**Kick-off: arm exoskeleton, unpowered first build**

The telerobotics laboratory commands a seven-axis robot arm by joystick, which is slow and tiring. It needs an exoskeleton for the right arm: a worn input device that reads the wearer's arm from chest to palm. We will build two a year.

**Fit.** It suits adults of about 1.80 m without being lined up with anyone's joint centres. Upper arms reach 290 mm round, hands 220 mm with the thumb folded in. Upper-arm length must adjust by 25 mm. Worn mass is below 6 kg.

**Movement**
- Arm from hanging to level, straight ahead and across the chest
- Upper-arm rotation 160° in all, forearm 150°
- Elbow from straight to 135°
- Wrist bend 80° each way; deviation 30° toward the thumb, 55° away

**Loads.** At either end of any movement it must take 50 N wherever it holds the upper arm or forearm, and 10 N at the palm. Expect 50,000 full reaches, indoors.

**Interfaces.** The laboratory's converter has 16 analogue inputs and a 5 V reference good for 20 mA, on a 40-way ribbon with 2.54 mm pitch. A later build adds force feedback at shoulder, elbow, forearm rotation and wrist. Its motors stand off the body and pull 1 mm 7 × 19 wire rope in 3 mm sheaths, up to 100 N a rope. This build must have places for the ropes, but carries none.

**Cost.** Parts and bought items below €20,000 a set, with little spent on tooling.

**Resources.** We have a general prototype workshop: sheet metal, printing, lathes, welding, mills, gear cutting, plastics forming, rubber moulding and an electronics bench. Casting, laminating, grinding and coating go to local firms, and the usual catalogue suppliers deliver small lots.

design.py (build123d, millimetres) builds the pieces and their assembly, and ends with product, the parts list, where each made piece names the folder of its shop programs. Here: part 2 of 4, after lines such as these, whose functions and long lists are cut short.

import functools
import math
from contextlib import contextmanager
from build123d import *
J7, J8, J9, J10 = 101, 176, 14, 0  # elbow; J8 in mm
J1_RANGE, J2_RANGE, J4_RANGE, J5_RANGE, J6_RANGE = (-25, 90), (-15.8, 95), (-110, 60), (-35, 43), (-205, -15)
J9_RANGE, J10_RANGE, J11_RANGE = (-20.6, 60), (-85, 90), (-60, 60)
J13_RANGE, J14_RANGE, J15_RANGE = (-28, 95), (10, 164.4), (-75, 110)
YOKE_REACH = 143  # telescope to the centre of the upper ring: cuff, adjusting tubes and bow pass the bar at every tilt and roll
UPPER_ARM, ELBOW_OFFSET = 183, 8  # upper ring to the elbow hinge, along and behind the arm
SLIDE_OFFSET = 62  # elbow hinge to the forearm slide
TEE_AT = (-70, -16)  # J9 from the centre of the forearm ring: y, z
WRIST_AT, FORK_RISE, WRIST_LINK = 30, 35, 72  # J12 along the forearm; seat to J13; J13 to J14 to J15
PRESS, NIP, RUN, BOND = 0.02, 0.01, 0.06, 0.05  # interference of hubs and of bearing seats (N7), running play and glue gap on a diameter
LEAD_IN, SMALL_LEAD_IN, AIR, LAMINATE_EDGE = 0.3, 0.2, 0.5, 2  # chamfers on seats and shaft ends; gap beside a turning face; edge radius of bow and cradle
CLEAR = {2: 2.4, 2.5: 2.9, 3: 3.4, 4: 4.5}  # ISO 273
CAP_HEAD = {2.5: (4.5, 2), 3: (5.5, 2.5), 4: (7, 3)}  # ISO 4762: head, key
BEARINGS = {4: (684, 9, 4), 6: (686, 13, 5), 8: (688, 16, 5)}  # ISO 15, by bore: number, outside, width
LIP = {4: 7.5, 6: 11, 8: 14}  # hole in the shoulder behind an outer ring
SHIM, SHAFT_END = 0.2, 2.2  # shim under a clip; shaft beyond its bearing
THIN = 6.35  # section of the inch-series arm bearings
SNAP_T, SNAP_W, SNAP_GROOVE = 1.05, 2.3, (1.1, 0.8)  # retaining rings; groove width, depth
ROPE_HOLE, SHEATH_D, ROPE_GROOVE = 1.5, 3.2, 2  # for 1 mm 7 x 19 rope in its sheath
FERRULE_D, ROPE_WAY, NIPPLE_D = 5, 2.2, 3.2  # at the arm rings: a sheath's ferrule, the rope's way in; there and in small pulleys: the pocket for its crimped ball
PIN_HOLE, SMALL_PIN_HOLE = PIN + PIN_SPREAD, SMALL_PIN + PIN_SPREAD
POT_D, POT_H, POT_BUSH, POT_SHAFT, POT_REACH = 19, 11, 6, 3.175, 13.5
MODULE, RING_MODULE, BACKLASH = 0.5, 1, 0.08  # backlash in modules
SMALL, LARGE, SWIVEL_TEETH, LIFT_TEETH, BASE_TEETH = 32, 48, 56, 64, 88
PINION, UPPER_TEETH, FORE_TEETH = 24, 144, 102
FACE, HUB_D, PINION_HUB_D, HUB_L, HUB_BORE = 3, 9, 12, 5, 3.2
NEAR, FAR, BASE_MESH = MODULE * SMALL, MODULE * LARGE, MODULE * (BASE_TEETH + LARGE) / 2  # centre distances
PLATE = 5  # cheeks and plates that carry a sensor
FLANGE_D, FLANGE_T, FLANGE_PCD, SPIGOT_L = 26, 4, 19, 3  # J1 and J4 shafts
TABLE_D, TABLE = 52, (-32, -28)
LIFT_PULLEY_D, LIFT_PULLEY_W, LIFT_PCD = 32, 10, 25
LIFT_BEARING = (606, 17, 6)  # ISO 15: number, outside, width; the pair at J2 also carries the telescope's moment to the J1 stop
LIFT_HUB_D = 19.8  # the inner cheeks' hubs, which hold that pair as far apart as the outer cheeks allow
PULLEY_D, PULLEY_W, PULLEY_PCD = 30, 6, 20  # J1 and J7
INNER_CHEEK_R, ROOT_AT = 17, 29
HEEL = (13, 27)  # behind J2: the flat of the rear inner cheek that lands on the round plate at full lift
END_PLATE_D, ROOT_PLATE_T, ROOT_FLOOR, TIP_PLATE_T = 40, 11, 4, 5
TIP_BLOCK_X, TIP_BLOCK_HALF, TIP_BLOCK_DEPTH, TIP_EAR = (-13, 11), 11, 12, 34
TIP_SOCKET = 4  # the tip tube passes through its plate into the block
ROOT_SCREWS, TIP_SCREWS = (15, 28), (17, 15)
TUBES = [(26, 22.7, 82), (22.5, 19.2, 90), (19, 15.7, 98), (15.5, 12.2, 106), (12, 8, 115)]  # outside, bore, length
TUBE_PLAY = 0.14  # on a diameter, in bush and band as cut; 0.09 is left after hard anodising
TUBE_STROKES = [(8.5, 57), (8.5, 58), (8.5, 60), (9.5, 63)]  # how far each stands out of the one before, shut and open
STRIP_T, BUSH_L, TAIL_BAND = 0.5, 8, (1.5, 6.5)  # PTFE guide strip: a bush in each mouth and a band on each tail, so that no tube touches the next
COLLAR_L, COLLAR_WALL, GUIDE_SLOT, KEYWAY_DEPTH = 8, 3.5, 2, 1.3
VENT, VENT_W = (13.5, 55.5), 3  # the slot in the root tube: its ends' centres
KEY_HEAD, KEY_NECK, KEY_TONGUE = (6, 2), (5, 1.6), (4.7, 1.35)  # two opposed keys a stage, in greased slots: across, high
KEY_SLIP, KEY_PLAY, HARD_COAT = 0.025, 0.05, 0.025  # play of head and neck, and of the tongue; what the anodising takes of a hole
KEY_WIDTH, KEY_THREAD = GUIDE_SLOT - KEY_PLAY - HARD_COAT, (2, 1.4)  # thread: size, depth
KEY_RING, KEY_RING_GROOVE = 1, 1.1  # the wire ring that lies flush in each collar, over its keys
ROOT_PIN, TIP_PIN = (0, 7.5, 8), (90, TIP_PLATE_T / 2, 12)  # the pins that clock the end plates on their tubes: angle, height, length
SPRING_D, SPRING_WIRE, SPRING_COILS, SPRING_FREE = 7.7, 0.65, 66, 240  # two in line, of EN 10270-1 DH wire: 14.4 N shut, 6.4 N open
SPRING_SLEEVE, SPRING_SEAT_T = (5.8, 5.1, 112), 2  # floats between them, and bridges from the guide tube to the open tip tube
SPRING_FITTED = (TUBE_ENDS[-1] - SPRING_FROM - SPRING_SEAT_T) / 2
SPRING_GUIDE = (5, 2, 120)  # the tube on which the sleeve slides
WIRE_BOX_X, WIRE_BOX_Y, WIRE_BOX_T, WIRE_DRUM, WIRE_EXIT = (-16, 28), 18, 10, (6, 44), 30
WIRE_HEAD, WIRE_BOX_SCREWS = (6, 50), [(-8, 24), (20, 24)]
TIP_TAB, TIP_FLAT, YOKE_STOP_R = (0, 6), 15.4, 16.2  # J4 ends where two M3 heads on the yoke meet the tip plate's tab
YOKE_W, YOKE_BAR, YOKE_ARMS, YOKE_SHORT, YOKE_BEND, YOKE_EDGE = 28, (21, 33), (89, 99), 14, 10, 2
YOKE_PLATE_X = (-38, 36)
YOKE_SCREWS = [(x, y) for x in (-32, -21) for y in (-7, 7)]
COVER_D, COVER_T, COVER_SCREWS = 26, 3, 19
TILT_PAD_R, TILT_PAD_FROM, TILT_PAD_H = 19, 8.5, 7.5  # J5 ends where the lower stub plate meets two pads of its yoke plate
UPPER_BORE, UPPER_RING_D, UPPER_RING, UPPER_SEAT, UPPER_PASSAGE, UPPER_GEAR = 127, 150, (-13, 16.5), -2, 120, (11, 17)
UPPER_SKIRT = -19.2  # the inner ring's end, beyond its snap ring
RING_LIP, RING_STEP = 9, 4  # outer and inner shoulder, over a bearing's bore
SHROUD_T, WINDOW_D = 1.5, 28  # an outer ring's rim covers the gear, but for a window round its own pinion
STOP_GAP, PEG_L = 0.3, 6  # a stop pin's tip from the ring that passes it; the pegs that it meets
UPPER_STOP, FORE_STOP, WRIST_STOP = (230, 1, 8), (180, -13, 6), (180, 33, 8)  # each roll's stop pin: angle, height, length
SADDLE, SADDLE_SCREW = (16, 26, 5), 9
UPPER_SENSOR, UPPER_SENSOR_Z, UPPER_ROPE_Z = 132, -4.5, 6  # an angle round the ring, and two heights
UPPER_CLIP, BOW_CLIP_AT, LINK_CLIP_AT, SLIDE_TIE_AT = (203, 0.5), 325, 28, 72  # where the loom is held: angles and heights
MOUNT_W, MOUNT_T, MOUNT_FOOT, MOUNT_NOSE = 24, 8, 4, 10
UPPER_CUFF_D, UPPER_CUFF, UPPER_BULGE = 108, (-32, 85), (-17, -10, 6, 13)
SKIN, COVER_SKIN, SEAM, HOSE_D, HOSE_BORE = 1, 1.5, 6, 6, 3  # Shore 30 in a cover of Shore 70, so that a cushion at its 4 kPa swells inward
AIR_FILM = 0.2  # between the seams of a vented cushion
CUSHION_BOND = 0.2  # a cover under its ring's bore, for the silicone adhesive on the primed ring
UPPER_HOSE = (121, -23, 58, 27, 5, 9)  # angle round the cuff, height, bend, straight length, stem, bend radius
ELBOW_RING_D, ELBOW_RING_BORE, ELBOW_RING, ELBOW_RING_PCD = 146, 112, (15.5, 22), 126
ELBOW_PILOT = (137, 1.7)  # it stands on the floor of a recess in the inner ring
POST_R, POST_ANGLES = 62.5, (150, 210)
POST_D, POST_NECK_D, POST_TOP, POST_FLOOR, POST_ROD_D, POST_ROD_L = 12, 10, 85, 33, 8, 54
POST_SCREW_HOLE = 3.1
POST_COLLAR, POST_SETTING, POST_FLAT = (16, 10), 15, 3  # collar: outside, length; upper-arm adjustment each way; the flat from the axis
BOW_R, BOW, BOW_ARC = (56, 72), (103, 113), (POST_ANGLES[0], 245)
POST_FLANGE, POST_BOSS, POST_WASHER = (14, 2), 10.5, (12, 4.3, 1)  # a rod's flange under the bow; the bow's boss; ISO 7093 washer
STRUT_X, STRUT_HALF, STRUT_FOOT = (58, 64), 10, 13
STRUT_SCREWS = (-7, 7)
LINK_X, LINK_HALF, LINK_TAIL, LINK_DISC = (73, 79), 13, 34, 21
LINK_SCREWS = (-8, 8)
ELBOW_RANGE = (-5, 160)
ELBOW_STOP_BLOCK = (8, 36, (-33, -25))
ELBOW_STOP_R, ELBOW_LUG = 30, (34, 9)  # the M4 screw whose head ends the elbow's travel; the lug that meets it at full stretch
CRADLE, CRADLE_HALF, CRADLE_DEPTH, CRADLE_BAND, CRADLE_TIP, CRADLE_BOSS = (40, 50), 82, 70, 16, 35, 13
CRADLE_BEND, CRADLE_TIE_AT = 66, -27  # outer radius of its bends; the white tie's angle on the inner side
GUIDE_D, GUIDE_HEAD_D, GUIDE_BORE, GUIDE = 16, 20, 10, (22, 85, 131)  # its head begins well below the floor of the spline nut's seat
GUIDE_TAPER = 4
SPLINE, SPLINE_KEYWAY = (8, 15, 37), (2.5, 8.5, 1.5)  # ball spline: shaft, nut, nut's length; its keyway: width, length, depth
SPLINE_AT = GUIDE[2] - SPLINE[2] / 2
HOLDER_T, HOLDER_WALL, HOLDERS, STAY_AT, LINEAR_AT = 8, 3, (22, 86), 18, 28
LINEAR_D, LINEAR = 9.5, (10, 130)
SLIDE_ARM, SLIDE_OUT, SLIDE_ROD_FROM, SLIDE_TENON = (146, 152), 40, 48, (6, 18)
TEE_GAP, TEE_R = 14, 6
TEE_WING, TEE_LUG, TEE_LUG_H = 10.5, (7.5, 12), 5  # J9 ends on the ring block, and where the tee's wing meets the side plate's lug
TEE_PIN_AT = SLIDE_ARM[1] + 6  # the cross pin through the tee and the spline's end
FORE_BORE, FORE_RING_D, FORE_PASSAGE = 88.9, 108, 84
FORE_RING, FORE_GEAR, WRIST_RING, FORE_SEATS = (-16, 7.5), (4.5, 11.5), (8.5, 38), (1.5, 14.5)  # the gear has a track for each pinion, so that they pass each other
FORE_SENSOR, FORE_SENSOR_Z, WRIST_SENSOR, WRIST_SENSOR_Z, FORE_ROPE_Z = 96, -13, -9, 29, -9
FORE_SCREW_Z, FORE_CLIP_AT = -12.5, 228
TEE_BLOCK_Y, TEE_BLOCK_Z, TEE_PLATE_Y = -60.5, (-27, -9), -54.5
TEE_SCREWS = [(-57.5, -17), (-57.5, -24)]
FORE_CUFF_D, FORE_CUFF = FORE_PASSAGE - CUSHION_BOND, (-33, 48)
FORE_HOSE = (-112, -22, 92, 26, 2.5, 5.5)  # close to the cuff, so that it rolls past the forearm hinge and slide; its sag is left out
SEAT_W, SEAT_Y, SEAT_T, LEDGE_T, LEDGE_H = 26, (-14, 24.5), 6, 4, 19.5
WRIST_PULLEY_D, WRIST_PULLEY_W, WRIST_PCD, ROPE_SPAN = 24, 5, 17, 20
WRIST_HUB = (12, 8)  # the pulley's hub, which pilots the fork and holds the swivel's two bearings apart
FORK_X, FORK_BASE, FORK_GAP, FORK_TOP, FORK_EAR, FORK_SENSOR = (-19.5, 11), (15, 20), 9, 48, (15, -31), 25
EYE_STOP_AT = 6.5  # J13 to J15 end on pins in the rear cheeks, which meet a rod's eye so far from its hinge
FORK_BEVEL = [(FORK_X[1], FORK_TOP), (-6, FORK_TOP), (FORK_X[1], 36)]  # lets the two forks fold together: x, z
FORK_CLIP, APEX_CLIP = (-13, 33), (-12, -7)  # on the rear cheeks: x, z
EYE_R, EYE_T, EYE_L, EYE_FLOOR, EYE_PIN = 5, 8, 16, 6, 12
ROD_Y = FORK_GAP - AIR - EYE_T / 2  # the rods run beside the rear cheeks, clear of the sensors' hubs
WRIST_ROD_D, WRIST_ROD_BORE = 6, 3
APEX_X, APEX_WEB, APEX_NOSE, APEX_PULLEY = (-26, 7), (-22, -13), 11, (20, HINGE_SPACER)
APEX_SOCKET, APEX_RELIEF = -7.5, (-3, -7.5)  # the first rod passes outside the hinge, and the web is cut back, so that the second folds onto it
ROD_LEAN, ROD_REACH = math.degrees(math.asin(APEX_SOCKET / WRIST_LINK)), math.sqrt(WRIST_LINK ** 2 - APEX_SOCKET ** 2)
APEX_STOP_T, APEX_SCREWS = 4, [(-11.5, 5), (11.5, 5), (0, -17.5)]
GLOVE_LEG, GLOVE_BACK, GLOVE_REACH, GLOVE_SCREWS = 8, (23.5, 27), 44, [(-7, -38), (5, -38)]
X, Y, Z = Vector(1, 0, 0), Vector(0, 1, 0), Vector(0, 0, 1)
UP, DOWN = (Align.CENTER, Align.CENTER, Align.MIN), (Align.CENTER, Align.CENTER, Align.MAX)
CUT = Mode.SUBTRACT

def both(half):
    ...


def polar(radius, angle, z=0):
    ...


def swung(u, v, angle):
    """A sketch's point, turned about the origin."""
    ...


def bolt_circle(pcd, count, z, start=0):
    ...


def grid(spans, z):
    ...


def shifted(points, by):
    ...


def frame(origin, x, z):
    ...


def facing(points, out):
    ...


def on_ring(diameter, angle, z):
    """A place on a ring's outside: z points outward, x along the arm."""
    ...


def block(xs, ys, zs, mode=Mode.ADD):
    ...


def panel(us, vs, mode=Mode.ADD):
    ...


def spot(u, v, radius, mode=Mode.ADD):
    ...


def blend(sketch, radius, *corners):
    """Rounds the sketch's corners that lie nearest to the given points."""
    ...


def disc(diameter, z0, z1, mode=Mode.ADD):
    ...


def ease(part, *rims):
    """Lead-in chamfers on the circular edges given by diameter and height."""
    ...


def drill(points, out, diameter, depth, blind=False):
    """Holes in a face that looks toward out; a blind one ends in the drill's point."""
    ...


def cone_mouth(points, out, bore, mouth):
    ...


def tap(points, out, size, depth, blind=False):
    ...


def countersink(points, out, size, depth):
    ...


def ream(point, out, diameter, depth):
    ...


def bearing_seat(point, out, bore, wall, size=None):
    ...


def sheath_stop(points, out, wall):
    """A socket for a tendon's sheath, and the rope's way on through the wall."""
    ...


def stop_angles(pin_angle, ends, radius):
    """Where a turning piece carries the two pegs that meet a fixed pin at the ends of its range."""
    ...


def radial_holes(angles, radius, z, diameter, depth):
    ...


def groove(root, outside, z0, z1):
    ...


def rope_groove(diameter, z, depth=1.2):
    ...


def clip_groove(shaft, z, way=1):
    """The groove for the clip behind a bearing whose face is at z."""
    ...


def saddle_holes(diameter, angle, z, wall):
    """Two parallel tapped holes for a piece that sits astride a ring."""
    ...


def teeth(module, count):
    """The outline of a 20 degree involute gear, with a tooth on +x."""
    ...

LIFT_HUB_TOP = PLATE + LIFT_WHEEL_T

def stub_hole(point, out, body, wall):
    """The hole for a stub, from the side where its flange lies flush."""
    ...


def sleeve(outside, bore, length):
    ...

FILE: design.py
def inner_cheek(with_ear):
    with BuildPart() as part:
        with BuildSketch() as side:
            Circle(INNER_CHEEK_R)
            panel((0, ROOT_AT), both(INNER_CHEEK_R))
            if with_ear:
                near, far = [swung(-x, TABLE[1], -J2_RANGE[1]) for x in HEEL]
                Polygon((-INNER_CHEEK_R, 0), (ROOT_AT, 0), (ROOT_AT, far[1]), far, near, (-INNER_CHEEK_R, near[1]), align=None)
                blend(side, 8, (-INNER_CHEEK_R, near[1]))
        extrude(amount=PLATE)
        disc(LIFT_HUB_D, PLATE, LIFT_HUB_TOP)
        bearing_seat((0, 0, LIFT_HUB_TOP), Z, 6, LIFT_HUB_TOP, LIFT_BEARING)
        drill(bolt_circle(LIFT_PCD, 2, PLATE, 90 * with_ear), Z, CLEAR[2.5 if with_ear else 2], PLATE)
        tap([(ROOT_AT, y, PLATE / 2) for y in both(ROOT_SCREWS[1] / 2)], X, 2.5, 7, blind=True)
        if with_ear:
            tap([(*p, PLATE) for p in WIRE_BOX_SCREWS], Z, 2.5, PLATE)
    return part.part


def make_front_inner_cheek():
    return inner_cheek(False)


def make_rear_inner_cheek():
    return inner_cheek(True)


# ---- Telescope: J3

def end_pin_hole(pin, diameter, z):
    radial_holes(pin[:1], diameter / 2, z, PIN_HOLE, diameter)


def make_root_plate():
    with BuildPart() as part:
        disc(END_PLATE_D, 0, ROOT_PLATE_T)
        ease(part, (END_PLATE_D, ROOT_PLATE_T))
        ream((0, 0, ROOT_PLATE_T), Z, TUBES[0][0], ROOT_PLATE_T - ROOT_FLOOR)
        disc(SPRING_GUIDE[0] + BOND, 0, ROOT_FLOOR, CUT)
        drill(grid(ROOT_SCREWS, ROOT_PLATE_T), Z, CLEAR[2.5], ROOT_PLATE_T)
        end_pin_hole(ROOT_PIN, END_PLATE_D, ROOT_PIN[1])
    return part.part


KEY_ANGLES, TIP_BORE = (90, 270), TUBES[-1][0] - 2 * BOND


def make_tip_plate():
    """Flat, with sunk screws, so that the last collar shuts right up to it."""
    with BuildPart() as part:
        with BuildSketch() as face:
            Circle(END_PLATE_D / 2)
            panel((TIP_FLAT, END_PLATE_D), both(END_PLATE_D), CUT)
            panel((0, YOKE_BAR[0] - AIR), TIP_TAB)
            blend(face, 2.6, *[(TIP_FLAT, y) for y in TIP_TAB])
        extrude(amount=TIP_PLATE_T)
        ream((0, 0, TIP_PLATE_T), Z, TIP_BORE, TIP_PLATE_T)
        countersink(grid(TIP_SCREWS, TIP_PLATE_T), Z, 2.5, TIP_PLATE_T)
        end_pin_hole(TIP_PIN, END_PLATE_D, TIP_PIN[1])
    return part.part


def guide_slot(stage):
    """The centres of the slot's ends in a sliding tube, from its rear end."""
    return [TUBES[stage][2] - out - COLLAR_L / 2 - end for out, end in zip(TUBE_STROKES[stage - 1], both((KEY_TONGUE[0] + KEY_PLAY - GUIDE_SLOT) / 2))]


def slot_floor(stage):
    """The guide slots go through the wall; the tip tube's is blind, so that it stays stiff against twisting."""
    outside, bore, _ = TUBES[stage]
    return (outside - TUBE_PLAY) / 2 - KEYWAY_DEPTH if stage == len(TUBES) - 1 else bore / 2 - 0.3


def band_d(stage):
    """Over the guide band on a sliding tube's tail."""
    return TUBES[stage - 1][1] - TUBE_PLAY


def telescope_tube(stage):
    outside, bore, length = TUBES[stage]
    with BuildPart() as part:
        disc(outside - TUBE_PLAY, 0, length)
        ease(part, (outside - TUBE_PLAY, 0), (outside - TUBE_PLAY, length))
        disc(bore, 0, length, CUT)
        if stage < len(TUBES) - 1:
            ream((0, 0, length), Z, TUBES[stage + 1][0] + 2 * STRIP_T, BUSH_L)
            radial_holes(KEY_ANGLES, outside / 2, length - COLLAR_L / 2, KEY_NECK[0], outside / 2)
        else:
            end_pin_hole(TIP_PIN, outside, length - TIP_SOCKET - TIP_PIN[1])
        if stage:
            cone_mouth([(0, 0, 0)], -Z, bore, outside - 1.4)  # leads the spring in
            groove(band_d(stage) - 2 * STRIP_T, outside + 1, *TAIL_BAND)
            for angle in KEY_ANGLES:
                with BuildSketch(Plane(on_ring(2 * slot_floor(stage), angle, 0))):
                    front, rear = guide_slot(stage)
                    SlotCenterPoint(((front + rear) / 2, 0), (front, 0), GUIDE_SLOT)
                extrude(amount=outside, mode=CUT)
        else:
            end_pin_hole(ROOT_PIN, outside, ROOT_PIN[1] - ROOT_FLOOR)
            with BuildSketch(Plane(on_ring(bore - 1, 0, 0))):
                SlotCenterPoint((sum(VENT) / 2, 0), (VENT[1], 0), VENT_W)
            extrude(amount=outside, mode=CUT)
    return part.part


def make_guide_key():
    """It slips in until its head lies on the tube, and turns freely, so that its tongue finds the slot. A screw in its thread is its handle."""
    with BuildPart() as part:
        disc(KEY_HEAD[0] - KEY_SLIP, 0, KEY_HEAD[1])
        chamfer(part.faces().sort_by(Axis.Z)[0].edges(), SMALL_LEAD_IN)
        disc(KEY_NECK[0] - KEY_SLIP - HARD_COAT, -KEY_NECK[1], 0)
        with BuildSketch(Plane.XY.offset(-KEY_NECK[1])):
            SlotOverall(KEY_TONGUE[0], KEY_WIDTH)
        extrude(amount=-KEY_TONGUE[1])
        tap([(0, 0, KEY_HEAD[1])], Z, *KEY_THREAD, blind=True)
    return part.part


def make_key_ring(stage):
    with BuildPart() as part:
        with BuildSketch(Plane.XZ.rotated((0, 0, 10))):
            spot(TUBES[stage][0] / 2 + COLLAR_WALL - KEY_RING / 2, 0, KEY_RING / 2)
        revolve(axis=Axis.Z, revolution_arc=340)
    return part.part


def make_mouth_bush(stage):  # the keys pass through it and hold it
    bore = TUBES[stage][0]
    with BuildPart() as part:
        add(sleeve(bore + 2 * STRIP_T, bore, BUSH_L))
        radial_holes(KEY_ANGLES, bore, BUSH_L - COLLAR_L / 2, KEY_NECK[0] + 2 * BOND, bore)
    return part.part


def make_tail_band(stage):
    return sleeve(band_d(stage), band_d(stage) - 2 * STRIP_T, TAIL_BAND[1] - TAIL_BAND[0])


def make_root_tube():
    return telescope_tube(0)


def make_second_tube():
    return telescope_tube(1)


def make_third_tube():
    return telescope_tube(2)


def make_fourth_tube():
    return telescope_tube(3)


def make_tip_tube():
    return telescope_tube(4)


def collar(part, bore, outside, length):
    disc(outside, 0, length)
    disc(bore, 0, length, CUT)
    ease(part, (outside, 0), (outside, length), (bore, 0), (bore, length))


def tube_collar(stage):
    outside = TUBES[stage][0] + 2 * COLLAR_WALL
    with BuildPart() as part:
        collar(part, TUBES[stage][0], outside, COLLAR_L)
        groove(outside - 2 * KEY_RING, outside + 1, *[(COLLAR_L + z) / 2 for z in both(KEY_RING_GROOVE)])
        radial_holes(KEY_ANGLES, outside / 2, COLLAR_L / 2, KEY_HEAD[0], outside / 2)
    return part.part


def make_first_collar():
    return tube_collar(0)


def make_second_collar():
    return tube_collar(1)


def make_third_collar():
    return tube_collar(2)


def make_fourth_collar():
    return tube_collar(3)


def make_telescope_spring():
    return sleeve(SPRING_D, SPRING_D - 2 * SPRING_WIRE, SPRING_FITTED)


def make_guide_tube():
    return sleeve(*SPRING_GUIDE)


def make_spring_sleeve():
    with BuildPart() as part:
        add(sleeve(*SPRING_SLEEVE))
        chamfer(part.edges().filter_by(GeomType.CIRCLE).group_by(SortBy.RADIUS)[-1], SMALL_LEAD_IN)
    return part.part


def make_spring_seat():
    with BuildPart() as part:
        add(sleeve(SPRING_D, SPRING_SLEEVE[0] + BOND, SPRING_SEAT_T))
        ease(part, (SPRING_D, 0), (SPRING_D, SPRING_SEAT_T))
    return part.part


# ---- Yoke and upper rings: J4 to J6

def make_tip_block():
    with BuildPart() as part:
        with BuildSketch():
            Circle(TIP_BLOCK_HALF)
            panel((TIP_BLOCK_X[0], 0), both(TIP_BLOCK_HALF))
        extrude(amount=TIP_BLOCK_DEPTH, both=True)
        with BuildSketch(Plane.XY.offset(TIP_BLOCK_DEPTH)) as ear:
            panel(TIP_BLOCK_X, (0, TIP_EAR))
            blend(ear, 3, *[(x, TIP_EAR) for x in TIP_BLOCK_X])
        extrude(amount=-PLATE)
        for side in both(1):
            bearing_seat((0, 0, side * TIP_BLOCK_DEPTH), Z * side, 8, TIP_BLOCK_DEPTH)
        tap([(0, FAR, TIP_BLOCK_DEPTH)], Z, POT_BUSH, PLATE)
        drill([(TIP_BLOCK_X[0] + 3, WIRE_EXIT, TIP_BLOCK_DEPTH)], Z, ROPE_HOLE, PLATE)  # the draw wire's eye
        tap([(TIP_BLOCK_X[0], y, z) for z, y, _ in grid(TIP_SCREWS, 0)], -X, 2.5, 6, blind=True)
        drill([(TIP_BLOCK_X[0], 0, 0)], -X, TIP_BORE, TIP_SOCKET)
        drill([(TIP_BLOCK_X[0], 0, 0)], -X, ROPE_HOLE, -TIP_BLOCK_X[0])  # rope anchor
    return part.part


YOKE_STOPS = [polar(YOKE_STOP_R, 180 - math.degrees(math.asin((y + head) / YOKE_STOP_R)) - end, YOKE_BAR[0])
              for y, head, end in zip(TIP_TAB, both(CAP_HEAD[3][0] / 2), J4_RANGE)]


def make_yoke():
    tips = YOKE_REACH - YOKE_SHORT
    with BuildPart() as part:
        with BuildSketch(Plane.YZ) as side:
            panel(both(YOKE_ARMS[1]), (YOKE_BAR[0], tips))
            panel(both(YOKE_ARMS[0]), (YOKE_BAR[1], tips), CUT)
            blend(side, YOKE_BEND, *[(y, YOKE_BAR[1]) for y in both(YOKE_ARMS[0])])
            blend(side, 2 * YOKE_BEND, *[(y, YOKE_BAR[0]) for y in both(YOKE_ARMS[1])])
        extrude(amount=YOKE_W / 2, both=True)
        fillet(part.faces().filter_by(Axis.X).edges(), YOKE_EDGE)
        drill([(0, 0, YOKE_BAR[0])], -Z, 8, YOKE_BAR[1] - YOKE_BAR[0])
        countersink(bolt_circle(FLANGE_PCD, 4, YOKE_BAR[1], 45), Z, 3, YOKE_BAR[1] - YOKE_BAR[0])
        tap(YOKE_STOPS, -Z, 3, 9, blind=True)
        for way in both(1):
            countersink([(y, way * YOKE_ARMS[1], YOKE_REACH + x) for x, y in YOKE_SCREWS], Y * way, 3, YOKE_ARMS[1] - YOKE_ARMS[0])
    return part.part


def yoke_plate(with_sensor):
    with BuildPart() as part:
        with BuildSketch() as top:
            end = YOKE_PLATE_X[1] if with_sensor else YOKE_W / 2
            panel((YOKE_PLATE_X[0], end), both(YOKE_W / 2))
            blend(top, 4, *[(end, y) for y in both(YOKE_W / 2)])
            if not with_sensor:
                Circle(TILT_PAD_R)
                blend(top, 5.5, *[(-YOKE_SHORT, y) for y in both(YOKE_W / 2)])
        extrude(amount=PLATE)
        if not with_sensor:
            with BuildSketch():
                right, left = [[swung(way * x, SADDLE[0] / 2, -tilt) for x in (TILT_PAD_FROM, 2 * TILT_PAD_R)] for way, tilt in zip((1, -1), J5_RANGE)]
                with PolarLocations(0, 2):
                    Polygon(*right, *reversed(left), align=None)
                Circle(TILT_PAD_R, mode=Mode.INTERSECT)
            extrude(amount=-TILT_PAD_H)
        ream((0, 0, PLATE), Z, BEARINGS[6][1] - NIP, PLATE)
        tap([(*p, PLATE) for p in YOKE_SCREWS], Z, 3, PLATE)
        tap(bolt_circle(COVER_SCREWS, 2, PLATE, 90), Z, 2.5, PLATE)
        if with_sensor:
            tap([(FAR, 0, PLATE)], Z, POT_BUSH, PLATE)
    return part.part


def make_upper_yoke_plate():
    return yoke_plate(True)


def make_lower_yoke_plate():
    return yoke_plate(False)


def make_yoke_cover():
    with BuildPart() as part:
        disc(COVER_D, 0, COVER_T)
        ease(part, (COVER_D, COVER_T))
        disc(LIP[6], 0, COVER_T, CUT)
        drill(bolt_circle(COVER_SCREWS, 2, COVER_T, 90), Z, CLEAR[2.5], COVER_T)
    return part.part


def astride(diameter, width):
    """Hollows a piece's underside to a ring whose crest lies at the origin."""
    with Locations((0, 0, -diameter / 2)):
        Cylinder(diameter / 2, width, rotation=(0, 90, 0), mode=CUT)


SADDLE_SCREWS = [(0, y, SADDLE[2]) for y in both(SADDLE_SCREW)]


def make_stub_plate():
    with BuildPart() as part:
        block(both(SADDLE[0] / 2), both(SADDLE[1] / 2), (-2, SADDLE[2]))
        astride(UPPER_RING_D, SADDLE[0])
        stub_hole((0, 0, 0), -Z, 8, SADDLE[2])
        countersink(SADDLE_SCREWS, Z, 2.5, SADDLE[2] + 2)
    return part.part


def ring_mesh(count):
    return RING_MODULE * (count + PINION) / 2


MOUNT_SCREWS = [(0, y, MOUNT_FOOT) for y in both(SADDLE_SCREW)]


def sensor_mount(ring, count):
    rise = ring_mesh(count) - ring / 2
    with BuildPart() as part:
        with BuildSketch(Plane.YZ) as side:
            panel(both(MOUNT_W / 2), (-2, MOUNT_FOOT))
            panel(both(MOUNT_NOSE / 2), (0, rise))
            spot(0, rise, MOUNT_NOSE / 2)
            blend(side, 1.7, *[(y, MOUNT_FOOT) for y in both(MOUNT_NOSE / 2)])
        extrude(amount=MOUNT_T / 2, both=True)
        astride(ring, MOUNT_T)
        tap([(MOUNT_T / 2, 0, rise)], X, POT_BUSH, MOUNT_T)
        drill(MOUNT_SCREWS, Z, CLEAR[2.5], MOUNT_FOOT + 2)
    return part.part


def make_upper_sensor_mount():
    return sensor_mount(UPPER_RING_D, UPPER_TEETH)


def make_forearm_sensor_mount():
    return sensor_mount(FORE_RING_D, FORE_TEETH)


def outer_ring(part, bore, outside, ends, shoulder, way):
    """A housing for an arm bearing, which goes in from the end that lies that way from its shoulder."""
    seat, face = bore + 2 * THIN - PRESS, shoulder + way * THIN
    disc(outside, *ends)
    disc(bore + RING_LIP, *ends, CUT)
    disc(seat, shoulder, ends[way > 0], CUT)
    ease(part, (outside, ends[0]), (outside, ends[1]))
    disc(seat + PRESS + 2 * SNAP_GROOVE[1], face, face + way * SNAP_GROOVE[0], CUT)
    return (outside - bore - RING_LIP) / 2, seat


def shroud(outside, floor, rim, count, sensor_angle):
    disc(outside - 2 * SHROUD_T, floor, rim, CUT)
    with Locations(polar(ring_mesh(count), sensor_angle)):
        disc(WINDOW_D, floor, rim, CUT)


def rope_ways(bore, outside, z):
    """The two ropes of a roll run side by side, tangent to their drum: for each the floor of its sheath's socket, and the way out."""
    x = (bore + RING_STEP) / 2 - 0.5
    floor = math.floor(math.sqrt(outside ** 2 / 4 - (x + FERRULE_D / 2) ** 2)) - 2
    return [(Vector(-x, way * floor, z + way * ROPE_GROOVE / 4), Y * way) for way in both(1)]


def rope_entries(bore, outside, z):
    for floor, out in rope_ways(bore, outside, z):
        drill([floor], -out, FERRULE_D, outside / 2)
        drill([floor], out, ROPE_WAY, abs(floor.Y))


def roll_pegs(stop, ends, drum):
    """The angles of the two pegs in a ring, which meet the stop pin just outside the given diameter."""
    return stop_angles(stop[0], ends, drum / 2 + STOP_GAP)


def snap_groove(bore, face, way):
    groove(bore - 2 * SNAP_GROOVE[1], bore + 1, face, face + way * SNAP_GROOVE[0])


RING_CLIP = on_ring(UPPER_RING_D, *UPPER_CLIP) * Rot(Z=180)
UPPER_DRUM, FORE_DRUM = UPPER_BORE + RING_STEP, FORE_BORE + RING_STEP


def make_upper_outer_ring():
    with BuildPart() as part:
        wall, seat = outer_ring(part, UPPER_BORE, UPPER_RING_D, UPPER_RING, UPPER_SEAT, -1)
        shroud(UPPER_RING_D, UPPER_GEAR[0] - AIR, UPPER_RING[1], UPPER_TEETH, UPPER_SENSOR)
        ease(part, (seat, UPPER_RING[0]))
        for angle, z in ((90, 0), (270, 0), (UPPER_SENSOR, UPPER_SENSOR_Z + MOUNT_T / 2)):
            saddle_holes(UPPER_RING_D, angle, z, wall)
        tap([RING_CLIP.position], polar(1, UPPER_CLIP[0]), 2.5, wall + 1)
        rope_entries(UPPER_BORE, UPPER_RING_D, UPPER_ROPE_Z)
        radial_holes(UPPER_STOP[:1], UPPER_RING_D / 2, UPPER_STOP[1], PIN_HOLE, wall + 1)
    return part.part


def make_upper_inner_ring():
    with BuildPart() as part:
        disc(UPPER_BORE + PRESS, UPPER_SKIRT, UPPER_SEAT)
        disc(UPPER_DRUM, UPPER_SEAT, UPPER_GEAR[0])
        ease(part, (UPPER_BORE + PRESS, UPPER_SKIRT))
        snap_groove(UPPER_BORE, UPPER_SEAT - THIN, -1)
        rope_groove(UPPER_DRUM, UPPER_ROPE_Z, 1)
        extrude(Pos(Z=UPPER_GEAR[0]) * teeth(RING_MODULE, UPPER_TEETH), amount=UPPER_GEAR[1] - UPPER_GEAR[0])
        ream((0, 0, UPPER_GEAR[1]), Z, ELBOW_PILOT[0], UPPER_GEAR[1] - ELBOW_RING[0])
        ream((0, 0, ELBOW_RING[0]), Z, UPPER_PASSAGE, ELBOW_RING[0] - UPPER_SKIRT)
        cone_mouth([(0, 0, UPPER_SKIRT)], -Z, UPPER_PASSAGE, UPPER_PASSAGE + 2)
        tap(bolt_circle(ELBOW_RING_PCD, 6, ELBOW_RING[0]), Z, 2.5, 6.5, blind=True)
        radial_holes([-sum(J6_RANGE) / 2], UPPER_DRUM / 2, UPPER_ROPE_Z, NIPPLE_D, THIN)  # rope anchor
        radial_holes(roll_pegs(UPPER_STOP, J6_RANGE, UPPER_DRUM), UPPER_DRUM / 2, UPPER_STOP[1], PIN_HOLE, THIN)
    return part.part


def cushion_skin(line, wall):
    """A thin sleeve whose outside runs through the points (radius, height), with its corners rounded."""
    with BuildSketch(Plane.XZ, mode=Mode.PRIVATE) as section:
        inner = [(r - wall, z) for r, z in line]
        Polygon(*line, *reversed(inner), align=None)
        if line[1:-1]:
            blend(section, 5, *line[1:-1], *inner[1:-1])
    revolve(section.sketch, Axis.Z)


def hose_port(diameter, hose):
    """The stem into which the hose is bonded."""
    _, height, _, _, stem, _ = hose
    mouth = [polar(diameter / 2 + stem, 0, height)]
    with Locations(*facing(mouth, X)):
        Cone(HOSE_D / 2 + COVER_SKIN, HOSE_D / 2 + 1, stem + COVER_SKIN / 2, align=DOWN)
    drill(mouth, X, HOSE_D, stem + 2 * COVER_SKIN)


def make_upper_cushion_cover():
    radius, bulge = UPPER_CUFF_D / 2, (UPPER_PASSAGE - CUSHION_BOND) / 2
    with BuildPart() as part:
        cushion_skin(list(zip((radius, radius, bulge, bulge, radius, radius), (UPPER_CUFF[0], *UPPER_BULGE, UPPER_CUFF[1]))), COVER_SKIN)
        hose_port(UPPER_CUFF_D, UPPER_HOSE)
    return part.part


def make_forearm_cushion_cover():
    with BuildPart() as part:
        cushion_skin([(FORE_CUFF_D / 2, z) for z in FORE_CUFF], COVER_SKIN)
        hose_port(FORE_CUFF_D, FORE_HOSE)
    return part.part


def cushion_liner(diameter, ends):
    """Moulded flat and bonded at its two seams: vented, it lies against the cover and lets the arm through; air folds it inward."""
    seam = diameter - 2 * COVER_SKIN
    with BuildPart() as part:
        disc(seam, *ends)
        disc(seam - 2 * (AIR_FILM + SKIN), *ends, CUT)
        groove(seam - 2 * AIR_FILM, diameter, ends[0] + SEAM, ends[1] - SEAM)
    return part.part


def make_upper_cushion_liner():
    return cushion_liner(UPPER_CUFF_D, UPPER_CUFF)


def make_forearm_cushion_liner():
    return cushion_liner(FORE_CUFF_D, FORE_CUFF)


# ---- Elbow: J7 to J9

def posts(z):
    return [polar(POST_R, angle, z) for angle in POST_ANGLES]


def make_elbow_ring():
    thickness, pilot = ELBOW_RING[1] - ELBOW_RING[0], ELBOW_PILOT[0] - 2 * BOND
    with BuildPart() as part:
        disc(ELBOW_RING_D, ELBOW_RING[0] + ELBOW_PILOT[1], ELBOW_RING[1])
        disc(pilot, *ELBOW_RING)
        disc(ELBOW_RING_BORE, *ELBOW_RING, CUT)
        ease(part, (ELBOW_RING_D, ELBOW_RING[1]), (ELBOW_RING_BORE, ELBOW_RING[1]), (pilot, ELBOW_RING[0]))
        drill(bolt_circle(ELBOW_RING_PCD, 6, ELBOW_RING[1]), Z, CLEAR[2.5], thickness)
        countersink(posts(ELBOW_RING[0]), -Z, 4, thickness)
    return part.part


def make_adjusting_tube():
    with BuildPart() as part:
        disc(POST_D, ELBOW_RING[1], POST_TOP - POST_COLLAR[1])
        disc(POST_NECK_D - BOND, ELBOW_RING[1], POST_TOP)
        ease(part, (POST_NECK_D - BOND, POST_TOP))
        drill([(0, 0, POST_TOP)], Z, POST_ROD_D, POST_TOP - POST_FLOOR, blind=True)
        tap([(0, 0, ELBOW_RING[1])], -Z, 4, POST_FLOOR - ELBOW_RING[1])
        drill([(POST_D / 2, 0, POST_TOP - POST_COLLAR[1] / 2)], X, POST_SCREW_HOLE, POST_D / 2)
    return part.part


def make_adjusting_collar():
    outside, length = POST_COLLAR
    with BuildPart() as part:
        collar(part, POST_NECK_D, outside, length)
        tap([(-outside / 2, 0, length / 2)], -X, 3, outside / 2)
    return part.part


def make_adjusting_rod():
    """Its end stands in the bow, which is clamped between its flange and a wide washer."""
    screw_at, top = POST_TOP - POST_COLLAR[1] / 2, BOW[1] - AIR
    with BuildPart() as part:
        disc(POST_ROD_D - RUN, BOW[0] - POST_ROD_L, top)
        disc(POST_FLANGE[0], BOW[0] - POST_FLANGE[1], BOW[0])
        ease(part, (POST_ROD_D - RUN, BOW[0] - POST_ROD_L), (POST_ROD_D - RUN, top))
        block((POST_FLAT, POST_ROD_D), both(POST_ROD_D), [screw_at + z for z in both(POST_SETTING + POST_SCREW_HOLE / 2)], CUT)
        tap([(0, 0, top)], Z, 4, 10, blind=True)
    return part.part


BOW_SCREWS = [(side * sum(STRUT_X) / 2, y - ELBOW_OFFSET, BOW[1]) for side in both(1) for y in STRUT_SCREWS]
BOW_CLIP = Rot(Z=BOW_CLIP_AT) * Pos(sum(BOW_R) / 2, 0, BOW[1])

def make_elbow_bow():
    thickness = BOW[1] - BOW[0]
    with BuildPart() as part:
        with BuildSketch(Plane.XY.offset(BOW[0])) as top:
            with BuildLine(mode=Mode.PRIVATE):
                middle = CenterArc((0, 0), sum(BOW_R) / 2, *BOW_ARC)
            SlotArc(middle, BOW_R[1] - BOW_R[0])
            for angle, sides in zip(POST_ANGLES, ([6], both(6))):
                spot(*swung(sum(BOW_R) / 2, 0, angle), POST_BOSS)
                blend(top, 8, *[swung(radius, 0, angle + side) for radius in BOW_R for side in sides])
        extrude(amount=thickness)
        fillet(part.faces().filter_by(Axis.Z).edges(), LAMINATE_EDGE)
        drill(posts(BOW[1]), Z, POST_ROD_D, thickness)
        drill(BOW_SCREWS, Z, CLEAR[3], thickness)
        tap([BOW_CLIP.position], Z, 2.5, thickness)
    return part.part


STOP_BLOCK_SCREWS = [(-5, sum(ELBOW_STOP_BLOCK[2]) / 2)]
STOP_HEAD_R = CAP_HEAD[4][0] / 2
ELBOW_STOP_ANGLE = 90 + ELBOW_RANGE[1] + math.degrees(math.asin((LINK_HALF + STOP_HEAD_R) / ELBOW_STOP_R))  # the outer link's edge meets it at full bend
ELBOW_STOP = tuple(polar(ELBOW_STOP_R, ELBOW_STOP_ANGLE))[:2]


def elbow_strut(with_stop):
    """The hinge plate on the upper arm; its hinge is the x axis."""
    foot, thickness = BOW[1] - UPPER_ARM, STRUT_X[1] - STRUT_X[0]
    with BuildPart() as part:
        with BuildSketch(Plane.YZ) as side:
            Circle(STRUT_HALF)
            Polygon((STRUT_HALF, 0), (-STRUT_HALF, 0), (-STRUT_HALF, foot / 3), (-STRUT_FOOT, foot), (STRUT_FOOT, foot), (STRUT_HALF, foot / 3), align=None)
            blend(side, 40, *[(y, foot / 3) for y in both(STRUT_HALF)])
        extrude(amount=thickness)
        stub_hole((0, 0, 0), -X, 8, thickness)
        tap([(thickness / 2, y, foot) for y in STRUT_SCREWS], -Z, 3, 7, blind=True)
        if with_stop:
            tap([(thickness, *p) for p in STOP_BLOCK_SCREWS], X, 2.5, thickness)
            tap([(thickness, *ELBOW_STOP)], X, 4, thickness)
    return part.part


def make_inner_elbow_strut():
    return elbow_strut(False)


def make_outer_elbow_strut():
    return elbow_strut(True)


def make_elbow_sheath_stop():
    height, width, span = ELBOW_STOP_BLOCK
    with BuildPart() as part:
        block((0, height), both(width / 2), span)
        countersink([(height, *p) for p in STOP_BLOCK_SCREWS], X, 2.5, height)
        drill([(height, *ELBOW_STOP)], X, CLEAR[4], height)
        sheath_stop([(LINK_X[0] - PULLEY_W / 2 - STRUT_X[1] - AIR, y, span[0]) for y in both(PULLEY_D / 2 - 1)], -Z, span[1] - span[0])
    return part.part


def elbow_link(with_pulley):
    """The hinge plate under the cradle; its hinge is the x axis."""
    thickness = LINK_X[1] - LINK_X[0]
    with BuildPart() as part:
        with BuildSketch(Plane.YZ) as side:
            panel(both(LINK_HALF), (0 if with_pulley else -LINK_TAIL, CRADLE[0]))
            if with_pulley:
                Circle(LINK_DISC)
                lug = Rot(Z=ELBOW_STOP_ANGLE - ELBOW_RANGE[0])
                with Locations(lug):
                    panel((0, ELBOW_LUG[0]), (STOP_HEAD_R, STOP_HEAD_R + ELBOW_LUG[1]))
                blend(side, 6, *[(y, LINK_HALF) for y in both(LINK_HALF)], *[point(lug, LINK_DISC - 2, STOP_HEAD_R + y, 0)[:2] for y in (0, ELBOW_LUG[1])])
        extrude(amount=thickness)
        bearing_seat((thickness, 0, 0), X, 6, thickness)
        tap([(thickness / 2, y, CRADLE[0]) for y in LINK_SCREWS], Z, 3, 7, blind=True)
        if with_pulley:
            tap([(thickness, 0, z) for z in both(PULLEY_PCD / 2)], X, 2.5, thickness)
        else:
            tap([(thickness, 0, -FAR)], X, POT_BUSH, thickness)
            tap([(thickness, 0, LINK_CLIP_AT)], X, 2.5, thickness)
    return part.part


def make_inner_elbow_link():
    return elbow_link(False)


def make_outer_elbow_link():
    return elbow_link(True)


CRADLE_SCREWS = [(side * sum(LINK_X) / 2, y, CRADLE[1]) for side in both(1) for y in LINK_SCREWS]


def make_elbow_cradle():
    thickness, middle = CRADLE[1] - CRADLE[0], CRADLE_HALF - CRADLE_BAND / 2
    with BuildPart() as part:
        with BuildSketch(Plane.XY.offset(CRADLE[0])) as top:
            panel(both(CRADLE_HALF), (-CRADLE_DEPTH, CRADLE_TIP - CRADLE_BAND / 2))
            inside = CRADLE_BAND - CRADLE_DEPTH
            panel(both(CRADLE_HALF - CRADLE_BAND), (inside, CRADLE_TIP), CUT)
            blend(top, CRADLE_BEND - CRADLE_BAND, *[(x, inside) for x in both(CRADLE_HALF - CRADLE_BAND)])
            blend(top, CRADLE_BEND, *[(x, -CRADLE_DEPTH) for x in both(CRADLE_HALF)])
            for x in both(middle):
                spot(x, CRADLE_TIP - CRADLE_BAND / 2, CRADLE_BAND / 2)
            spot(0, -SLIDE_OFFSET, CRADLE_BOSS)
            blend(top, 8, *[(x, y) for x in both(CRADLE_BOSS - 3) for y in (inside, -CRADLE_DEPTH)])
        extrude(amount=thickness)
        fillet(part.faces().filter_by(Axis.Z).edges(), LAMINATE_EDGE)
        drill([(0, -SLIDE_OFFSET, CRADLE[1])], Z, GUIDE_D, thickness)
        drill(CRADLE_SCREWS, Z, CLEAR[3], thickness)
        drill([(0, CRADLE_BOSS - SLIDE_OFFSET, sum(CRADLE) / 2)], Y, PIN_HOLE, 2 * CRADLE_BOSS)
    return part.part


def make_slide_guide():
    with BuildPart() as part:
        disc(GUIDE_D - BOND, GUIDE[0], GUIDE[1])
        disc(GUIDE_HEAD_D - BOND, GUIDE[1], GUIDE[2])
        with Locations((0, 0, GUIDE[1])):
            Cone((GUIDE_D - BOND) / 2, (GUIDE_HEAD_D - BOND) / 2, GUIDE_TAPER, align=DOWN)
        ease(part, (GUIDE_D - BOND, GUIDE[0]), (GUIDE_HEAD_D - BOND, GUIDE[2]))
        disc(GUIDE_BORE, GUIDE[0], GUIDE[2], CUT)
        ream((0, 0, GUIDE[2]), Z, SPLINE[1] - NIP, SPLINE[2])
        tap([(-GUIDE_HEAD_D / 2, 0, SPLINE_AT)], -X, 2.5, GUIDE_HEAD_D / 2)
        drill([(0, GUIDE_D / 2, sum(CRADLE) / 2)], Y, PIN_HOLE, GUIDE_D)
        drill([(0, GUIDE_HEAD_D / 2, z + HOLDER_T / 2) for z in HOLDERS], Y, PIN_HOLE, GUIDE_HEAD_D / 2)
    return part.part


def outrigger(hub, end, thickness):
    """A tapered arm from the slide's axis out to the linear sensor's."""
    lean = math.degrees(math.asin((hub - end) / LINEAR_AT))
    near, far = polar(hub, -lean), polar(end, -lean) - Y * LINEAR_AT
    with BuildSketch(mode=Mode.PRIVATE) as top:
        Circle(hub)
        spot(0, -LINEAR_AT, end)
        Polygon((near.X, near.Y), (-near.X, near.Y), (-far.X, far.Y), (far.X, far.Y), align=None)
    extrude(top.sketch, amount=thickness)


HOLDER_SCREW = (0, -LINEAR_AT - LINEAR_D / 2 - HOLDER_WALL, HOLDER_T / 2)


def sensor_holder(bore):
    with BuildPart() as part:
        outrigger(bore / 2 + HOLDER_WALL, LINEAR_D / 2 + HOLDER_WALL, HOLDER_T)
        disc(bore, 0, HOLDER_T, CUT)
        for y, diameter in ((STAY_AT, CLEAR[4]), (LINEAR_AT, LINEAR_D + BOND)):
            ream((0, -y, HOLDER_T), Z, diameter, HOLDER_T)
        tap([HOLDER_SCREW], -Y, 2, HOLDER_WALL + 1)
        drill([(0, bore, HOLDER_T / 2)], Y, PIN_HOLE, bore)
    return part.part


def make_sensor_holder():
    holder = sensor_holder(GUIDE_D)
    with BuildPart() as part:
        add(holder)
        ease(part, (GUIDE_D, HOLDER_T))
    return part.part


def make_head_sensor_holder():  # the guide's taper leads it on
    return sensor_holder(GUIDE_HEAD_D)


def make_slide_arm():
    thickness = SLIDE_ARM[1] - SLIDE_ARM[0]
    with BuildPart() as part:
        outrigger(7, 4, thickness)
        ream((0, 0, thickness), Z, SLIDE_TENON[0] - PRESS, thickness)
        ream((0, -STAY_AT, thickness), Z, 4 - PRESS, thickness)
        tap([(0, -LINEAR_AT, thickness)], Z, 3, thickness)
    return part.part


STAY_STOP = HOLDERS[1] - SLIDE_OUT + SHIM


def make_stay_rod():
    with BuildPart() as part:
        disc(4, STAY_STOP - SHAFT_END, SLIDE_ARM[1])
        ease(part, (4, STAY_STOP - SHAFT_END), (4, SLIDE_ARM[1]))
        clip_groove(4, STAY_STOP, -1)
    return part.part


def make_tee_piece():
    """Its cross bar lies along x, short of the sensor's wheels; its stem points to -z."""
    foot, bar = SLIDE_ARM[1] - J8, (FACE + 2 * AIR - TEE_GAP, TEE_GAP - AIR)
    with BuildPart() as part:
        with BuildSketch(Plane.XZ) as side:
            panel(bar, both(TEE_R - 1))
            panel(both(TEE_R - 1), (foot, 0))
            panel((0, bar[1]), (-TEE_WING, 0))
            blend(side, 2.8, (1 - TEE_R, 1 - TEE_R), (TEE_R - 1, -TEE_WING))
        extrude(amount=TEE_R - 1, both=True)
        ream((bar[1], 0, 0), X, 4 - PRESS, bar[1] - bar[0])
        drill([(0, 0, foot)], -Z, SLIDE_TENON[0] + BOND, SLIDE_TENON[1] - (SLIDE_ARM[1] - SLIDE_ARM[0]) + 1, blind=True)
        drill([(0, TEE_R, TEE_PIN_AT - J8)], Y, PIN_HOLE, 2 * TEE_R)
    return part.part


def tee_plate(with_sensor):
    """Its outer face is the one at x = PLATE; the sensor's plate is drawn for the other side of the ring."""
    way = -1 if with_sensor else 1
    low = TEE_AT[1] - 8 - NEAR if with_sensor else TEE_BLOCK_Z[0]
    edge = TEE_AT[0] - (8 if with_sensor else TEE_LUG[1])
    corners = [(edge, TEE_BLOCK_Z[1]), (edge, low), *[(TEE_AT[0] + 8, low)] * with_sensor]
    with BuildPart() as part:
        with BuildSketch(Plane.YZ) as side:
            Polygon((TEE_PLATE_Y, TEE_BLOCK_Z[1]), *corners, (TEE_PLATE_Y, TEE_BLOCK_Z[0]), align=None)
            blend(side, 5.5, *corners)
        extrude(amount=way * PLATE)
        if not with_sensor:
            with BuildSketch(Plane.YZ):
                add(side.sketch_local)
                panel((TEE_AT[0] - TEE_LUG[0], 0), both(2 * low), CUT)
                with Locations(Pos(*TEE_AT) * Rot(Z=-J9_RANGE[1])):
                    panel((1 - TEE_R, -low), both(low), CUT)
            extrude(amount=-TEE_LUG_H)
        bearing_seat((way * PLATE, *TEE_AT), X * way, 4, PLATE)
        drill([(way * PLATE, *p) for p in TEE_SCREWS], X * way, CLEAR[2.5], PLATE)
        if with_sensor:
            tap([(way * PLATE, TEE_AT[0], TEE_AT[1] - NEAR)], X * way, POT_BUSH, PLATE)
    return part.part


def make_side_plate():
    return tee_plate(False)


def make_sensor_side_plate():
    return tee_plate(True)


TEE_BLOCK_SCREWS = [(x, TEE_BLOCK_Y, FORE_SCREW_Z) for x in both(SADDLE_SCREW)]


def make_ring_block():
    with BuildPart() as part:
        with BuildSketch(Plane.XY.offset(TEE_BLOCK_Z[0])):
            panel(both(TEE_GAP), (TEE_BLOCK_Y, 0))
            Circle(FORE_RING_D / 2, mode=CUT)
        extrude(amount=TEE_BLOCK_Z[1] - TEE_BLOCK_Z[0])
        countersink(TEE_BLOCK_SCREWS, -Y, 2.5, 10)
        for side in both(1):
            tap([(side * TEE_GAP, *p) for p in TEE_SCREWS], X * side, 2.5, 6, blind=True)
    return part.part


# ---- Forearm rings: J10 and J11

FORE_CLIP = on_ring(FORE_RING_D, FORE_CLIP_AT, FORE_SCREW_Z) * Rot(Z=180)


def make_forearm_outer_ring():
    with BuildPart() as part:
        wall, seat = outer_ring(part, FORE_BORE, FORE_RING_D, FORE_RING, FORE_SEATS[0] - THIN, 1)
        shroud(FORE_RING_D, FORE_GEAR[0] - AIR, FORE_RING[1], FORE_TEETH, FORE_SENSOR)
        ease(part, (seat, FORE_GEAR[0] - AIR))
        for angle, z in ((270, FORE_SCREW_Z), (FORE_SENSOR, FORE_SENSOR_Z + MOUNT_T / 2)):
            saddle_holes(FORE_RING_D, angle, z, wall)
        tap([FORE_CLIP.position], polar(1, FORE_CLIP_AT), 2.5, wall + 1)
        rope_entries(FORE_BORE, FORE_RING_D, FORE_ROPE_Z)
        radial_holes(FORE_STOP[:1], FORE_RING_D / 2, FORE_STOP[1], PIN_HOLE, wall + 1)
    return part.part


def make_wrist_ring():
    with BuildPart() as part:
        wall, seat = outer_ring(part, FORE_BORE, FORE_RING_D, WRIST_RING, FORE_SEATS[1] + THIN, -1)
        shroud(FORE_RING_D, FORE_GEAR[1] + AIR, WRIST_RING[0], FORE_TEETH, WRIST_SENSOR)
        ease(part, (seat, FORE_GEAR[1] + AIR))
        for angle, z in ((270, WRIST_AT), (WRIST_SENSOR, WRIST_SENSOR_Z - MOUNT_T / 2)):
            saddle_holes(FORE_RING_D, angle, z, wall)
        radial_holes(WRIST_STOP[:1], FORE_RING_D / 2, WRIST_STOP[1], PIN_HOLE, wall + 1)
    return part.part


def make_forearm_inner_ring():
    with BuildPart() as part:
        disc(FORE_BORE + PRESS, FORE_RING[0], WRIST_RING[1])
        disc(FORE_DRUM, *FORE_SEATS)
        ease(part, (FORE_BORE + PRESS, FORE_RING[0]), (FORE_BORE + PRESS, WRIST_RING[1]))
        snap_groove(FORE_BORE, FORE_SEATS[1] + THIN, 1)
        extrude(Pos(Z=FORE_GEAR[0]) * teeth(RING_MODULE, FORE_TEETH), amount=FORE_GEAR[1] - FORE_GEAR[0])
        disc(FORE_PASSAGE, FORE_RING[0], WRIST_RING[1], CUT)
        ease(part, (FORE_PASSAGE, FORE_RING[0]), (FORE_PASSAGE, WRIST_RING[1]))
        for stop, ends, drum in ((FORE_STOP, J10_RANGE, FORE_DRUM), (WRIST_STOP, J11_RANGE, FORE_BORE)):
            radial_holes(roll_pegs(stop, ends, drum), FORE_DRUM / 2, stop[1], PIN_HOLE, THIN)
    return part.part


def make_hollow_pulley():
    with BuildPart() as part:
        disc(FORE_DRUM, FORE_RING[0], FORE_SEATS[0] - THIN)
        rope_groove(FORE_DRUM, FORE_ROPE_Z, 1)
        disc(FORE_BORE - RUN, *FORE_RING, CUT)
        ease(part, (FORE_BORE - RUN, FORE_SEATS[0] - THIN))
        radial_holes([0], FORE_DRUM / 2, FORE_ROPE_Z, NIPPLE_D, THIN)  # rope anchor
        radial_holes(roll_pegs(FORE_STOP, J10_RANGE, FORE_DRUM), FORE_DRUM / 2, FORE_STOP[1], PIN_HOLE, THIN)
    return part.part


# ---- Wrist: J12 to J16

SEAT_SCREWS = [(0, y, SEAT_T) for y in both(SADDLE_SCREW)]


def wrist_seat(on_a_ring):
    with BuildPart() as part:
        with BuildSketch(Plane.YZ) as side:
            bottom = -8 * on_a_ring
            panel((SEAT_Y[0], SEAT_Y[1] + LEDGE_T), (bottom, SEAT_T))
            panel((SEAT_Y[1], SEAT_Y[1] + LEDGE_T), (bottom, LEDGE_H))
            blend(side, 4.5, (SEAT_Y[1], SEAT_T))
        extrude(amount=SEAT_W / 2, both=True)
        if on_a_ring:
            astride(FORE_RING_D, SEAT_W)
        stub_hole((0, 0, 0), -Z, 6, SEAT_T)
        countersink(SEAT_SCREWS, Z, 2.5, SEAT_T + 2)
        sheath_stop([(x, SEAT_Y[1] + LEDGE_T, FORK_BASE[0] - WRIST_PULLEY_W / 2) for x in both(ROPE_SPAN / 2)], Y, LEDGE_T)
    return part.part


def make_ring_seat():
    return wrist_seat(True)


def make_glove_seat():
    return wrist_seat(False)


def fork_sensor(hand):
    """From a fork's hinge toward its sensor."""
    lean = polar(1, FORK_SENSOR)
    return Vector(-hand * lean.X, 0, lean.Y)


SWIVEL_SENSOR = frame((0, -MODULE * (SWIVEL_TEETH + LARGE) / 2, FORK_BASE[1]), -Y, Z)  # its seat on a fork's ear, from which it unscrews past the hinge pin


def eye_stops(ends, hinge_at=FORK_RISE):
    """Where the pins stand in a rear cheek's outer face, for an eye that swings between the given angles."""
    return [Vector(x, FORK_GAP + PLATE, z + hinge_at) for x, z in (swung(side, EYE_STOP_AT, -end) for side, end in zip(both(EYE_R + PIN_HOLE / 2), ends))]


RING_FORK_STOPS, GLOVE_FORK_STOPS, APEX_STOPS = eye_stops([end + ROD_LEAN for end in J13_RANGE]), eye_stops(J15_RANGE), eye_stops([J14_RANGE[0] - ROD_LEAN], 0)


def wrist_fork(stops):
    outer = FORK_GAP + PLATE
    with BuildPart() as part:
        with BuildSketch(Plane.YZ.offset(FORK_X[0])) as side:
            panel(both(outer), FORK_BASE)
            for way in both(1):
                panel((way * FORK_GAP, way * outer), (FORK_BASE[0], FORK_TOP))
            blend(side, 3.2, *[(y, FORK_BASE[1]) for y in both(FORK_GAP)])
        extrude(amount=FORK_X[1] - FORK_X[0])
        block((FORK_X[0], FORK_EAR[0]), (FORK_EAR[1], -outer), FORK_BASE)
        with BuildSketch(Plane.XZ):
            Polygon(*FORK_BEVEL, align=None)
        extrude(amount=outer, both=True, mode=CUT)
        drill([(0, 0, FORK_BASE[0])], -Z, *WRIST_HUB)
        tap(bolt_circle(WRIST_PCD, 2, FORK_BASE[1]), Z, 2, PLATE)
        tap([SWIVEL_SENSOR.position], Z, POT_BUSH, PLATE)
        for way in both(1):
            bearing_seat((0, way * outer, FORK_RISE), Y * way, 4, PLATE)
        tap([Vector(0, -outer, FORK_RISE) + fork_sensor(1) * NEAR], -Y, POT_BUSH, PLATE)
        tap([(FORK_CLIP[0], outer, FORK_CLIP[1])], Y, 2.5, PLATE)
        drill(stops, Y, PIN_HOLE, PLATE)
    return part.part


def make_ring_fork():
    return wrist_fork(RING_FORK_STOPS)


def make_glove_fork():
    return mirror(wrist_fork(GLOVE_FORK_STOPS), about=Plane.YZ)


def make_rod_eye():
    with BuildPart() as part:
        with BuildSketch():
            Circle(EYE_R)
            panel((0, EYE_L), both(EYE_R))
        extrude(amount=EYE_T / 2, both=True)
        ream((0, 0, EYE_T / 2), Z, 4 - PRESS, EYE_T)
        drill([(EYE_L, 0, 0)], X, WRIST_ROD_D + BOND, EYE_L - EYE_FLOOR, blind=True)
        drill([(EYE_PIN, EYE_R, 0)], Y, SMALL_PIN_HOLE, 2 * EYE_R)
    return part.part


def wrist_rod(end, far_pin):
    """A cross pin at each end sets the link's length and keeps its hinges parallel. end, far_pin: from the hinge at its foot."""
    with BuildPart() as part:
        add(sleeve(WRIST_ROD_D, WRIST_ROD_BORE, round(end - EYE_FLOOR)))
        drill([(WRIST_ROD_D / 2, 0, z - EYE_FLOOR) for z in (EYE_PIN, far_pin)], X, SMALL_PIN_HOLE, WRIST_ROD_D)
    return part.part


def make_first_wrist_rod():
    return wrist_rod(ROD_REACH + APEX_WEB[1] - AIR, ROD_REACH + sum(APEX_WEB) / 2)


def make_second_wrist_rod():
    return wrist_rod(WRIST_LINK - EYE_FLOOR, WRIST_LINK - EYE_PIN)


APEX_PIN = (APEX_RELIEF[0], ROD_Y, sum(APEX_WEB) / 2)


def make_apex_fork():
    outer = FORK_GAP + PLATE
    with BuildPart() as part:
        with BuildSketch(Plane.YZ.offset(APEX_X[0])) as side:
            panel(both(outer), (APEX_WEB[0], APEX_NOSE))
            panel(both(FORK_GAP), (APEX_WEB[1], APEX_NOSE), CUT)
            blend(side, 3.2, *[(y, APEX_WEB[1]) for y in both(FORK_GAP)])
        extrude(amount=APEX_X[1] - APEX_X[0])
        with BuildSketch(Plane.XZ) as relief:
            panel((APEX_RELIEF[0], APEX_X[1]), (APEX_WEB[0], APEX_RELIEF[1]))
            blend(relief, 5.5, APEX_RELIEF)
        extrude(amount=outer, both=True, mode=CUT)
        for way in both(1):
            bearing_seat((0, way * outer, 0), Y * way, 4, PLATE)
        tap([(-NEAR, -outer, 0)], -Y, POT_BUSH, PLATE)
        drill([(APEX_SOCKET, ROD_Y, APEX_WEB[0])], -Z, WRIST_ROD_D + BOND, APEX_WEB[1] - APEX_WEB[0] + 2)
        drill([APEX_PIN], X, SMALL_PIN_HOLE, 11, blind=True)
        tap([(APEX_CLIP[0], outer, APEX_CLIP[1])], Y, 2.5, PLATE)
        drill(APEX_STOPS, Y, PIN_HOLE, PLATE)
        tap([(APEX_X[0], *p) for p in APEX_SCREWS], -X, 2, 4.8, blind=True)
    return part.part


APEX_STOP_SCREWS = [(APEX_X[0] - APEX_STOP_T, *p) for p in APEX_SCREWS]


def make_apex_sheath_stop():
    with BuildPart() as part:
        block((APEX_X[0] - APEX_STOP_T, APEX_X[0]), both(FORK_GAP + PLATE + 1), (APEX_WEB[0], APEX_PULLEY[0] / 2 + 2))
        countersink(APEX_STOP_SCREWS, -X, 2, APEX_STOP_T)
        sheath_stop([(APEX_X[0] - APEX_STOP_T, ROD_Y - (EYE_T + APEX_PULLEY[1]) / 2, z) for z in both(APEX_PULLEY[0] / 2 - 1)], -X, APEX_STOP_T)
    return part.part


def make_glove_bracket():
    with BuildPart() as part:
        with BuildSketch(Plane.YZ) as side:
            panel((SEAT_Y[0], GLOVE_BACK[1]), (-GLOVE_LEG, 0))
            panel(GLOVE_BACK, (-GLOVE_REACH, 0))
            blend(side, 5.5, (GLOVE_BACK[0], -GLOVE_LEG))
        extrude(amount=SEAT_W / 2, both=True)
        tap(shifted(SEAT_SCREWS, Z * -SEAT_T), Z, 2.5, GLOVE_LEG)
        drill([(x, GLOVE_BACK[1], z) for x, z in GLOVE_SCREWS], Y, CLEAR[3], GLOVE_BACK[1] - GLOVE_BACK[0])
    return part.part
